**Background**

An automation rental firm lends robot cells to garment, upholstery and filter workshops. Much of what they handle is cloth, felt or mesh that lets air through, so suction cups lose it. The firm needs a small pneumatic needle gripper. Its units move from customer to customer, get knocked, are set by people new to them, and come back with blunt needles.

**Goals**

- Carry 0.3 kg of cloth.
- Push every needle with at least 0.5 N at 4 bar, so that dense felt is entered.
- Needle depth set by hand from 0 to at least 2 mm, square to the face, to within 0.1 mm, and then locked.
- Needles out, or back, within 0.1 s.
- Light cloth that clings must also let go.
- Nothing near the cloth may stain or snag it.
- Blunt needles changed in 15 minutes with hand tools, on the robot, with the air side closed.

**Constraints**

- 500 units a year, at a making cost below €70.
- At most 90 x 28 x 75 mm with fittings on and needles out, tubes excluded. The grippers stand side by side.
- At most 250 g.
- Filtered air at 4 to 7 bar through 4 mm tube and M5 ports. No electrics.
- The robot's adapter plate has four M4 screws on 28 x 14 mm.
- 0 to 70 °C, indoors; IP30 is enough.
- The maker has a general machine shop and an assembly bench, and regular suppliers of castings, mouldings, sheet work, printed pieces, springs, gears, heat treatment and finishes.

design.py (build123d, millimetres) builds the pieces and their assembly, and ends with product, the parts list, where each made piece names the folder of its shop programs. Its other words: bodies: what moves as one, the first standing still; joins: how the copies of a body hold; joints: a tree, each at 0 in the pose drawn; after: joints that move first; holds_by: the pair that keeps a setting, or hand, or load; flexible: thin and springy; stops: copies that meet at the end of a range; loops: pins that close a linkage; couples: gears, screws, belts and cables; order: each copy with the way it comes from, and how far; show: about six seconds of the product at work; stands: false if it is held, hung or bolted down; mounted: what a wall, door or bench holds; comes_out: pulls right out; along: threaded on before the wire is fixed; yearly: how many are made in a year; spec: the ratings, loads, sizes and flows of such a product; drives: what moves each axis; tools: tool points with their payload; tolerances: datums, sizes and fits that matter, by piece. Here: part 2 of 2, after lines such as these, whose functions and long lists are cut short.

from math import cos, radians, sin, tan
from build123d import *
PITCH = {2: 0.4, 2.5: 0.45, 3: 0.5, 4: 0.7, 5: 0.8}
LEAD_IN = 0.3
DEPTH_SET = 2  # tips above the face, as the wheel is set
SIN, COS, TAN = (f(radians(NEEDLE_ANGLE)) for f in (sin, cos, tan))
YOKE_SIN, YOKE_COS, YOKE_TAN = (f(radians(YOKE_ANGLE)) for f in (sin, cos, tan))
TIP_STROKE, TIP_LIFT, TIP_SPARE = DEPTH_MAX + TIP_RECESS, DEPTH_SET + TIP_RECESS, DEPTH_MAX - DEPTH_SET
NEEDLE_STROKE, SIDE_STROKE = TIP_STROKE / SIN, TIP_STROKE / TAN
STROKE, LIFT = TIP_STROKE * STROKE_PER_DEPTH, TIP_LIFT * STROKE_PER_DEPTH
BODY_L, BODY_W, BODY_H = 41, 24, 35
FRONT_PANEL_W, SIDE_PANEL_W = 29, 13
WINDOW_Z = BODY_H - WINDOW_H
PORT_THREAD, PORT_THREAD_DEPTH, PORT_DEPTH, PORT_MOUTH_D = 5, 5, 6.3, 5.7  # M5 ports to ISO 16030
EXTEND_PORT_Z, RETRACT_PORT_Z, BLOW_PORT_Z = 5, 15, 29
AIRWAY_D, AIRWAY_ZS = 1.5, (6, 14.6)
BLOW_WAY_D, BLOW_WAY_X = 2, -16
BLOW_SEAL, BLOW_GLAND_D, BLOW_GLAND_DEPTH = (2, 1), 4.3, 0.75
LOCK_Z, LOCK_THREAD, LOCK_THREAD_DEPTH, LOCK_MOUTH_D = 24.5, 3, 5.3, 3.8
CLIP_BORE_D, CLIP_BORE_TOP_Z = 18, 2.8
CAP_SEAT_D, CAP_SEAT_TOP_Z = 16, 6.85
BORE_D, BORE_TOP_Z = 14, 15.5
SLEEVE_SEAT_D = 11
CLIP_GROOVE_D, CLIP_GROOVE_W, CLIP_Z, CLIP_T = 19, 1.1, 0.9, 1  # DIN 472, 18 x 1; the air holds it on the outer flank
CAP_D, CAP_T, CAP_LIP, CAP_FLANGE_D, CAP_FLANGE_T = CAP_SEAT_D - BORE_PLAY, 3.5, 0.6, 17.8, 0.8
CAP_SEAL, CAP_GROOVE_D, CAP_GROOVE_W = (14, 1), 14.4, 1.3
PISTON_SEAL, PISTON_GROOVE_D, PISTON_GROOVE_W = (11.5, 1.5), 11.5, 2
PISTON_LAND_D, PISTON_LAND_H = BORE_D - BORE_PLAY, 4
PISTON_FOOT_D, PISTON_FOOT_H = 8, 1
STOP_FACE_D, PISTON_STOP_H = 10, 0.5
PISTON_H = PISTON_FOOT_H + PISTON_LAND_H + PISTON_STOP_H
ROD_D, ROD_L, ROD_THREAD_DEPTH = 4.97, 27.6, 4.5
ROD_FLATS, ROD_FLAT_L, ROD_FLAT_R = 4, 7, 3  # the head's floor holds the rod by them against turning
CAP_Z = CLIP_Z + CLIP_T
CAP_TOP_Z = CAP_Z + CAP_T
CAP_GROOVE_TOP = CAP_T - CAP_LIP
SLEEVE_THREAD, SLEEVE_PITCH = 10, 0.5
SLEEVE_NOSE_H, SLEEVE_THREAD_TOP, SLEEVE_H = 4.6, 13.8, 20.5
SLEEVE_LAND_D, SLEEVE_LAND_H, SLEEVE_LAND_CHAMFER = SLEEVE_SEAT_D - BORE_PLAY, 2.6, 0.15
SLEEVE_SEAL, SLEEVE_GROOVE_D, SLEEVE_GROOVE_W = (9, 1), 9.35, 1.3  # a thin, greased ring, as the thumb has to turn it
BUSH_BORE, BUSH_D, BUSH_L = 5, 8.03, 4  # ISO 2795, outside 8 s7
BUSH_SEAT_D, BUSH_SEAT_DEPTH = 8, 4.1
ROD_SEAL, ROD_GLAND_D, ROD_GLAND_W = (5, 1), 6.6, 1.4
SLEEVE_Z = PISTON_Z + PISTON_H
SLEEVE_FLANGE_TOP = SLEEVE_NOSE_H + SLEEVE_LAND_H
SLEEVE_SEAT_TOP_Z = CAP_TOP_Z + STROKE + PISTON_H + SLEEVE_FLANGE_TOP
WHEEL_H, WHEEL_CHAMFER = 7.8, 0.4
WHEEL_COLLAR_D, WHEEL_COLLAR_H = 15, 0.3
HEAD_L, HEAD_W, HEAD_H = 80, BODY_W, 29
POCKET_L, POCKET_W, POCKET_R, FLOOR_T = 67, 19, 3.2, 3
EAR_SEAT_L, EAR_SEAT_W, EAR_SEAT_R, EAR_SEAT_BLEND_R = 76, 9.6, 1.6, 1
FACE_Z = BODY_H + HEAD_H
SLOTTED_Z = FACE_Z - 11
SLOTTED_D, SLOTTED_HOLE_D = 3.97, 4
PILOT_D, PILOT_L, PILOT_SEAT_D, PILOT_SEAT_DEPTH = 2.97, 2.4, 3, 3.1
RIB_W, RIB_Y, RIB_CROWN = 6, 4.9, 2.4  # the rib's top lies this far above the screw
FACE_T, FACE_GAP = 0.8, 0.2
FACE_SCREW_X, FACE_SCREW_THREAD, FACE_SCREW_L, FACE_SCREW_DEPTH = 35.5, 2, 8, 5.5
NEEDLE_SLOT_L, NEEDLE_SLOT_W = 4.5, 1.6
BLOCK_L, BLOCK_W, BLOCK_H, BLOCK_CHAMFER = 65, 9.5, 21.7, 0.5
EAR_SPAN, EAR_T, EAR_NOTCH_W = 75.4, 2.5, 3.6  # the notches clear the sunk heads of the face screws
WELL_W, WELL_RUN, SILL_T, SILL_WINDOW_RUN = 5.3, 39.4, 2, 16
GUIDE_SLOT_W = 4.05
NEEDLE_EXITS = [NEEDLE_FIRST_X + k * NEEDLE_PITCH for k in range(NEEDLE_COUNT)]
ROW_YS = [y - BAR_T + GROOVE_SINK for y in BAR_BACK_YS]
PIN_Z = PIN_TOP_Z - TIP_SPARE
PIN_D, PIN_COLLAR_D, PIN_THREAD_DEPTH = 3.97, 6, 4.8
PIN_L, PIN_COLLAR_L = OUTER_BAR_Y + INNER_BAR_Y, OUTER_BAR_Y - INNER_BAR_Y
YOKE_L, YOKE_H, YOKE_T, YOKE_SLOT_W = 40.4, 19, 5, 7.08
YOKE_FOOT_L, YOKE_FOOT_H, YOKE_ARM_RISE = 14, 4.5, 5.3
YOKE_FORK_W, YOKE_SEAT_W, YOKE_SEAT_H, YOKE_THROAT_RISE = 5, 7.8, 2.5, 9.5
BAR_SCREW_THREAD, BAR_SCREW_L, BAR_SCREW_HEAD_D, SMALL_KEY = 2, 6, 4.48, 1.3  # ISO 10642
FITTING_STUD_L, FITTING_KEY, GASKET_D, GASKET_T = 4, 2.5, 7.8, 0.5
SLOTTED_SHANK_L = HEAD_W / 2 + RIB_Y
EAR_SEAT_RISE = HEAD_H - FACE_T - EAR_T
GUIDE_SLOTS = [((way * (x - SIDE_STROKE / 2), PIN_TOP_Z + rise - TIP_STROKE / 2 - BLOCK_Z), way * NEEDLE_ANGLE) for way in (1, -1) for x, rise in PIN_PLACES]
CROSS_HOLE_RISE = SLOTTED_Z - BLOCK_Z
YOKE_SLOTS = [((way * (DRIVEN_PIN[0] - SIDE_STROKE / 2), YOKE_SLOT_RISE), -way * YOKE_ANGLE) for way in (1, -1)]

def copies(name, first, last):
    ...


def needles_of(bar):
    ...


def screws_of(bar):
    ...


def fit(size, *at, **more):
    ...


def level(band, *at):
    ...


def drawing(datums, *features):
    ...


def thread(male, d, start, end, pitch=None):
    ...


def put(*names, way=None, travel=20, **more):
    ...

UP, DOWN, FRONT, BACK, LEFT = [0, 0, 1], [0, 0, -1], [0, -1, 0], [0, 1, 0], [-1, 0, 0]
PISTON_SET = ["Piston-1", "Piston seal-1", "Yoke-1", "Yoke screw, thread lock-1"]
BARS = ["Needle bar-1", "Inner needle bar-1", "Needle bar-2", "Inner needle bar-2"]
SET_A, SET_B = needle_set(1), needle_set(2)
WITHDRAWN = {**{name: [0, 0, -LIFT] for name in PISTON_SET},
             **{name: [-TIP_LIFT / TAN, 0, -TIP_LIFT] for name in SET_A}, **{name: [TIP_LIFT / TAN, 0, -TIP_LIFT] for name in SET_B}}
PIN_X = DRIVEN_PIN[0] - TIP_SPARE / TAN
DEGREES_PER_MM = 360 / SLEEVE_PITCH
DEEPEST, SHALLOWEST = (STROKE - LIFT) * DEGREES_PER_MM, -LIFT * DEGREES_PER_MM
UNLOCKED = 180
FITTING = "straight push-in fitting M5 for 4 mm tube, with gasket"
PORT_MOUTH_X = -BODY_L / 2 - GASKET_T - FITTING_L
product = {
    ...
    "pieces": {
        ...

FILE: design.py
        "Piston seal": {"bought": "ORING 11.5x1.5", "material": "rubber NBR"},
        "Sleeve seal": {"bought": "ORING 9x1", "material": "rubber NBR"},
        "Rod seal": {"bought": "ORING 5x1", "material": "rubber NBR"},
        "Cap seal": {"bought": "ORING 14x1", "material": "rubber NBR"},
        "Blow-off seal": {"bought": "ORING 2x1", "material": "rubber NBR"},
        "Circlip": {"bought": "internal circlip DIN 472 18 x 1", "material": "spring steel", "finish": "blackened steel", "grams": 0.7, "flexible": True},
        "Head screw, thread lock": {"bought": "ISO4762 M3x8"},
        "Yoke screw, thread lock": {"bought": "ISO4762 M2.5x8"},
        "Bar screw, thread lock": {"bought": "ISO10642 M2x6"},
        "Lock screw": {"bought": "ISO4026 M3x4", "finish": "blackened steel"},
        "Face screw, thread lock": {"bought": "countersunk socket screw M2 x 8, A2", "material": "stainless steel 304", "finish": "stainless steel",
                                    "grams": 0.25, "threads": [thread(True, FACE_SCREW_THREAD, (0, 0, (FACE_SCREW_THREAD - BAR_SCREW_HEAD_D) / 2), (0, 0, -FACE_SCREW_L))]},
        "Fitting body": {"bought": FITTING, "material": "brass C360", "finish": "chrome", "grams": 3.5,
                         "threads": [thread(True, PORT_THREAD, (0, 0, 0), (0, 0, -FITTING_STUD_L))]},
        "Fitting collar": {"bought": FITTING, "material": "acetal (POM)", "finish": "white plastic", "grams": 0.25},
        "Fitting gasket": {"bought": FITTING, "material": "rubber NBR", "finish": "black rubber", "grams": 0.05},
    },
    "bodies": {
        "frame": ["Body-1", "Head-1"],
        "piston": PISTON_SET,
        "needle set A": SET_A,
        "needle set B": SET_B,
        "wheel": ["Depth wheel-1"],
        "sleeve": ["Stop sleeve-1", "Sleeve seal-1", "Rod bush-1", "Rod seal-1"],
        "lock screw": ["Lock screw-1"],
    },
    "joins": [
        *[[name, "Body-1", "press"] for name in copies("Dowel", 1, 2)],
        ["Rod bush-1", "Stop sleeve-1", "press"],
        ["Circlip-1", "Body-1", "snap"],  # closed with pliers and let into its groove
        *[[name, bar, "glue"] for bar in BARS for name in needles_of(bar)],
    ],
    "joints": [
        # The stroke's range is that of the deepest setting; the wheel shortens it, down to nothing.
        {"name": "stroke", "type": "slide", "on": "frame", "moves": "piston", "at": [0, 0, SLEEVE_Z], "axis": UP,
         "range": [-LIFT, STROKE - LIFT], "after": {"lock": UNLOCKED, "depth wheel": DEEPEST}},
        {"name": "needles A", "type": "slide", "on": "frame", "moves": "needle set A", "at": [PIN_X, 0, PIN_Z], "axis": [COS, 0, SIN],
         "range": [-TIP_LIFT / SIN, TIP_SPARE / SIN]},
        {"name": "needles B", "type": "slide", "on": "frame", "moves": "needle set B", "at": [-PIN_X, 0, PIN_Z], "axis": [-COS, 0, SIN],
         "range": [-TIP_LIFT / SIN, TIP_SPARE / SIN]},
        {"name": "depth wheel", "type": "hinge", "on": "frame", "moves": "wheel", "at": [0, 0, WINDOW_Z + WHEEL_H / 2], "axis": UP,
         "range": [SHALLOWEST, DEEPEST], "after": {"lock": UNLOCKED, "stroke": -LIFT}, "holds_by": ["Lock pad-1", "Stop sleeve-1"]},
        {"name": "depth stop", "type": "slide", "on": "wheel", "moves": "sleeve", "at": [0, 0, WINDOW_Z], "axis": UP,
         "range": [-LIFT, STROKE - LIFT], "after": {"lock": UNLOCKED, "stroke": -LIFT}},
        {"name": "lock", "type": "screw", "on": "frame", "moves": "lock screw", "at": [0, -BODY_W / 2, LOCK_Z], "axis": FRONT,
         "pitch": PITCH[LOCK_THREAD], "range": [0, 360 * LOCK_THREAD_DEPTH / PITCH[LOCK_THREAD]], "comes_out": True},
    ],
    "loops": [
        {"type": "slot", "between": ["piston", "needle set A"], "at": [PIN_X, 0, PIN_Z], "axis": BACK, "along": [YOKE_COS, 0, -YOKE_SIN]},
        {"type": "slot", "between": ["piston", "needle set B"], "at": [-PIN_X, 0, PIN_Z], "axis": BACK, "along": [YOKE_COS, 0, YOKE_SIN]},
    ],
    "couples": [{"follows": "depth stop", "drive": "depth wheel", "ratio": 1 / DEGREES_PER_MM, "between": ["Stop sleeve-1", "Body-1"]}],
    "stops": [
        {"joint": "stroke", "at": -LIFT, "between": ["Piston-1", "End cap-1"]},
        {"joint": "stroke", "at": STROKE - LIFT, "between": ["Piston-1", "Stop sleeve-1"]},
        {"joint": "depth stop", "at": STROKE - LIFT, "between": ["Stop sleeve-1", "Body-1"]},
        {"joint": "depth stop", "at": -LIFT, "between": ["Stop sleeve-1", "Piston-1"]},
        {"joint": "lock", "at": 0, "between": ["Lock screw-1", "Lock pad-1"]},
    ],
    # Supply: filtered air at 4 to 7 bar; there are no electrics. The lower port extends the needles (92 N at 6 bar,
    # 108 N at 7), the upper port withdraws them (81 N), and the open port blows the cloth off through the needle slots.
    # There is no grease in the head. Restrictors in the two lines set the speed.
    "drives": [{"joint": "stroke", "by": ["Body-1", "Piston-1"], "rated": 92, "peak": 108, "speed": 100}],
    "tools": [{"on": "Face plate-1", "at": [0, 0, FACE_Z], "payload_kg": 0.3}],
    "order": [
        put("Body-1"),
        {"group": "sleeve", "steps": [put("Stop sleeve-1"), put("Rod seal-1", way=DOWN), put("Rod bush-1", way=DOWN), put("Sleeve seal-1", way=DOWN)]},
        put("@sleeve", way=DOWN, travel=40),
        {"group": "piston", "steps": [put("Piston-1"), put("Piston seal-1", way=DOWN)]},
        put("@piston", way=DOWN, travel=45),
        {"group": "cap", "steps": [put("End cap-1"), put("Cap seal-1", way=DOWN)]},
        put("@cap", way=DOWN),
        put("Circlip-1", way=DOWN),
        put("Depth wheel-1", way=UP),
        put("Dowel-1", "Dowel-2", "Blow-off seal-1", way=UP),
        put("Head-1", way=UP),  # the slot in its floor goes over the flats of the rod
        put(*copies("Head screw, thread lock", 1, 2), way=UP, travel=40),
        *[{"group": bar, "steps": [put(bar), put(*needles_of(bar), way=way, travel=5)]} for bar, way in zip(BARS, (FRONT, FRONT, BACK, BACK))],
        {"group": "yoke", "steps": [put("Yoke-1"), put("Roller-1", "Roller-2", way=FRONT)]},
        {"group": "cassette", "steps": [
            put("Guide block-1"), put("@yoke", way=UP, travel=25),
            put(*copies("Guide pin", 1, 2), way=FRONT), put(*copies("Guide pin", 3, 4), way=BACK),
            *[step for bar, way in ((BARS[1], BACK), (BARS[3], FRONT), (BARS[0], FRONT), (BARS[2], BACK))
              for step in (put(f"@{bar}", way=way), put(*screws_of(bar), way=way))]]},
        put("@cassette", way=UP, travel=30),
        put("Yoke screw, thread lock-1", way=UP, travel=35),
        put("Slotted screw-1", way=FRONT, travel=30),
        put("Face plate-1", way=UP, aside=WITHDRAWN),
        put(*copies("Face screw, thread lock", 1, 2), way=UP),
        *[put(f"Fitting body-{k}", f"Fitting collar-{k}", f"Fitting gasket-{k}", way=LEFT) for k in (1, 2)],
        put("Lock pad-1", way=FRONT),
        put("Lock screw-1", way=FRONT),
    ],
    "show": [
        {"move": {"stroke": -LIFT}, "seconds": 0.5},
        {"move": {"lock": UNLOCKED}, "seconds": 0.2},
        {"move": {"depth wheel": DEEPEST}, "seconds": 0.5},
        {"move": {"stroke": STROKE - LIFT}, "seconds": 1.3},
        {"move": {"stroke": -LIFT}, "seconds": 1.3},
        {"move": {"depth wheel": -DEGREES_PER_MM}, "seconds": 0.5},
        {"move": {"stroke": -1}, "seconds": 0.5},
        {"move": {"stroke": -LIFT}, "seconds": 0.4},
        {"move": {"depth wheel": 0}, "seconds": 0.3},
        {"move": {"lock": 0}, "seconds": 0.2},
        {"move": {"stroke": 0}, "seconds": 0.8},
    ],
    # Glands hold the O-rings at 10 to 25% squeeze. The levels from the circlip to the guide slots add up to 0.35 of
    # the piston's travel at worst, against 0.6 of overrun in the slots and 0.9 until the withdrawn tips reach the face.
    "tolerances": {
        "Body": drawing(
            [[FRONT_PANEL_W / 2 + 4, 0, 0], [0, BORE_D / 2, BORE_TOP_Z - 4]],
            fit("H7", 0, BORE_D / 2, BORE_TOP_Z - 4, ra=0.4), fit("H8", 0, CAP_SEAT_D / 2, CAP_TOP_Z, ra=0.8),
            fit("H8", 0, SLEEVE_SEAT_D / 2, SLEEVE_SEAT_TOP_Z - 3, ra=0.8), fit("H11", 0, CLIP_GROOVE_D / 2, CLIP_Z + CLIP_T / 2),
            fit("H11", 0, CLIP_BORE_D / 2, CAP_Z + CAP_FLANGE_T / 2), level(0.05, 0, (CLIP_BORE_D + CLIP_GROOVE_D) / 4, CLIP_Z),
            level(0.05, 0, (SLEEVE_SEAT_D + SLEEVE_THREAD) / 4, SLEEVE_SEAT_TOP_Z), level(0.05, 0, SLEEVE_THREAD, WINDOW_Z),
            level(0.05, -BLOW_WAY_X, 0, BODY_H), level(0.05, BLOW_WAY_X, (BLOW_WAY_D + BLOW_GLAND_D) / 4, BODY_H - BLOW_GLAND_DEPTH)),
        "End cap": drawing(
            [[0, 0, 0], [0, CAP_D / 2, CAP_FLANGE_T + CAP_LIP / 2]],
            fit("h8", 0, CAP_D / 2, CAP_FLANGE_T + CAP_LIP / 2), fit("h9", 0, CAP_GROOVE_D / 2, CAP_GROOVE_TOP - CAP_GROOVE_W / 2, ra=1.6),
            fit("h11", 0, CAP_FLANGE_D / 2, CAP_FLANGE_T / 2), level(0.05, 0, (CAP_D + CAP_FLANGE_D) / 4, CAP_FLANGE_T), level(0.05, 0, 0, CAP_T)),
        "Piston": drawing(
            [[0, 0, 0], [ROD_D / 2, 0, PISTON_H + ROD_L / 2]],
            fit("h7", ROD_D / 2, 0, PISTON_H + ROD_L / 2, ra=0.4), fit("h8", 0, PISTON_LAND_D / 2, PISTON_FOOT_H + 2 * LEAD_IN),
            fit("h9", 0, PISTON_GROOVE_D / 2, PISTON_FOOT_H + PISTON_LAND_H / 2, ra=1.6),
            level(0.05, 0, ROD_D - 1, PISTON_H), level(0.05, 0, ROD_FLATS / 2, PISTON_H + ROD_L)),
        "Stop sleeve": drawing(
            [[0, (STOP_FACE_D + BUSH_SEAT_D) / 4, 0], [0, SLEEVE_LAND_D / 2, SLEEVE_NOSE_H + LEAD_IN]],
            fit("H7", 0, BUSH_SEAT_D / 2, BUSH_L / 2), fit("H9", 0, ROD_GLAND_D / 2, BUSH_SEAT_DEPTH + ROD_GLAND_W / 2, ra=1.6),
            fit("h8", 0, SLEEVE_LAND_D / 2, SLEEVE_NOSE_H + LEAD_IN), fit("h9", 0, SLEEVE_GROOVE_D / 2, SLEEVE_NOSE_H + SLEEVE_LAND_H / 2, ra=1.6),
            level(0.05, 0, SLEEVE_THREAD / 2, SLEEVE_FLANGE_TOP)),
        "Depth wheel": drawing([[0, WHEEL_COLLAR_D / 2 - 1, 0]], level(0.05, 0, WHEEL_COLLAR_D / 2 - 1, WHEEL_H)),
        "Head": drawing(
            [[POCKET_L / 3, 0, 0], [0, -(HEAD_W + POCKET_W) / 4, SLOTTED_Z - BODY_H + SLOTTED_HOLE_D / 2]],
            fit("H7", 0, -(HEAD_W + POCKET_W) / 4, SLOTTED_Z - BODY_H + SLOTTED_HOLE_D / 2, position=0.1),
            fit("H7", 0, RIB_Y + PILOT_L / 2, SLOTTED_Z - BODY_H + PILOT_SEAT_D / 2),
            level(0.05, FACE_SCREW_X, BLOCK_W / 3, EAR_SEAT_RISE), level(0.05, 0, POCKET_W / 2 + 1, HEAD_H - FACE_T),
            *[level(0.03, FACE_SCREW_X, way * EAR_SEAT_W / 2, EAR_SEAT_RISE + 1) for way in (-1, 1)]),
        "Guide block": drawing(
            [[FACE_SCREW_X, BLOCK_W / 3, BLOCK_H - EAR_T], [0, BLOCK_W / 2, SILL_T]],
            fit("H9", 0, -(BLOCK_W + WELL_W) / 4, CROSS_HOLE_RISE + SLOTTED_HOLE_D / 2, position=0.1),
            level(0.05, 0, -BLOCK_W / 2, SILL_T), level(0.05, BLOCK_L / 2, 0, BLOCK_H),
            *[level(0.03, x - side * GUIDE_SLOT_W / 2 * sin(radians(angle)), (BLOCK_W + WELL_W) / 4, z + side * GUIDE_SLOT_W / 2 * COS)
              for (x, z), angle in GUIDE_SLOTS for side in (-1, 1)]),
        "Yoke": drawing(
            [[YOKE_FORK_W / 2, 0, YOKE_T / 2], [0, YOKE_FOOT_H / 2, 0]],
            *[level(0.03, x - side * YOKE_SLOT_W / 2 * sin(radians(angle)), y + side * YOKE_SLOT_W / 2 * YOKE_COS, YOKE_T / 2)
              for (x, y), angle in YOKE_SLOTS for side in (-1, 1)]),
        "Guide pin": drawing(
            [[0, PIN_D / 2, 0], [0, PIN_D / 2, PIN_L / 2]], fit("h8", 0, PIN_D / 2, PIN_L / 2, ra=0.4),
            level(0.03, 0, (PIN_D + PIN_COLLAR_D) / 4, PIN_COLLAR_L), level(0.03, 0, (PIN_D + BAR_SCREW_THREAD) / 4, PIN_L)),
        "Slotted screw": drawing(
            [[0, (SLOTTED_D + PILOT_D) / 4, 0], [0, SLOTTED_D / 2, SLOTTED_SHANK_L / 2]],
            fit("h7", 0, SLOTTED_D / 2, SLOTTED_SHANK_L / 2), fit("h8", 0, PILOT_D / 2, -PILOT_L / 2)),
    },
    "stands": False,
    "mounted": ["Body-1"],
    "spec": {
        "size": [HEAD_L, HEAD_W, FACE_Z + DEPTH_SET],
        "grams": 204,
        "ip": 30,
        "celsius": [0, 70],
        "mates": [["Body-1", "M5"], ["Body-1", "M4"]],
        "work": [{"drive": "stroke", "by": "fluid", "out": f"needles {name}", "travel": NEEDLE_STROKE, "newtons": 9, "rated": 92} for name in "AB"],
        "loads": [{"in": "Body-1", "bar": 7}],
        "flows": [
            {"of": "air", "bar": 7, "in": [PORT_MOUTH_X, 0, EXTEND_PORT_Z], "out": [0, 0, CAP_TOP_Z + 1], "bore": AIRWAY_D},
            {"of": "air", "bar": 7, "in": [PORT_MOUTH_X, 0, RETRACT_PORT_Z], "out": [(BORE_D + STOP_FACE_D) / 4, 0, RETRACT_PORT_Z], "bore": 1},
            {"of": "air", "bar": 2, "in": [1 - BODY_L / 2, 0, BLOW_PORT_Z],
             "out": [NEEDLE_EXITS[0] - NEEDLE_SLOT_L / 2, ROW_YS[0], FACE_Z - FACE_T / 2], "bore": BLOW_WAY_D},
        ],
    },
}
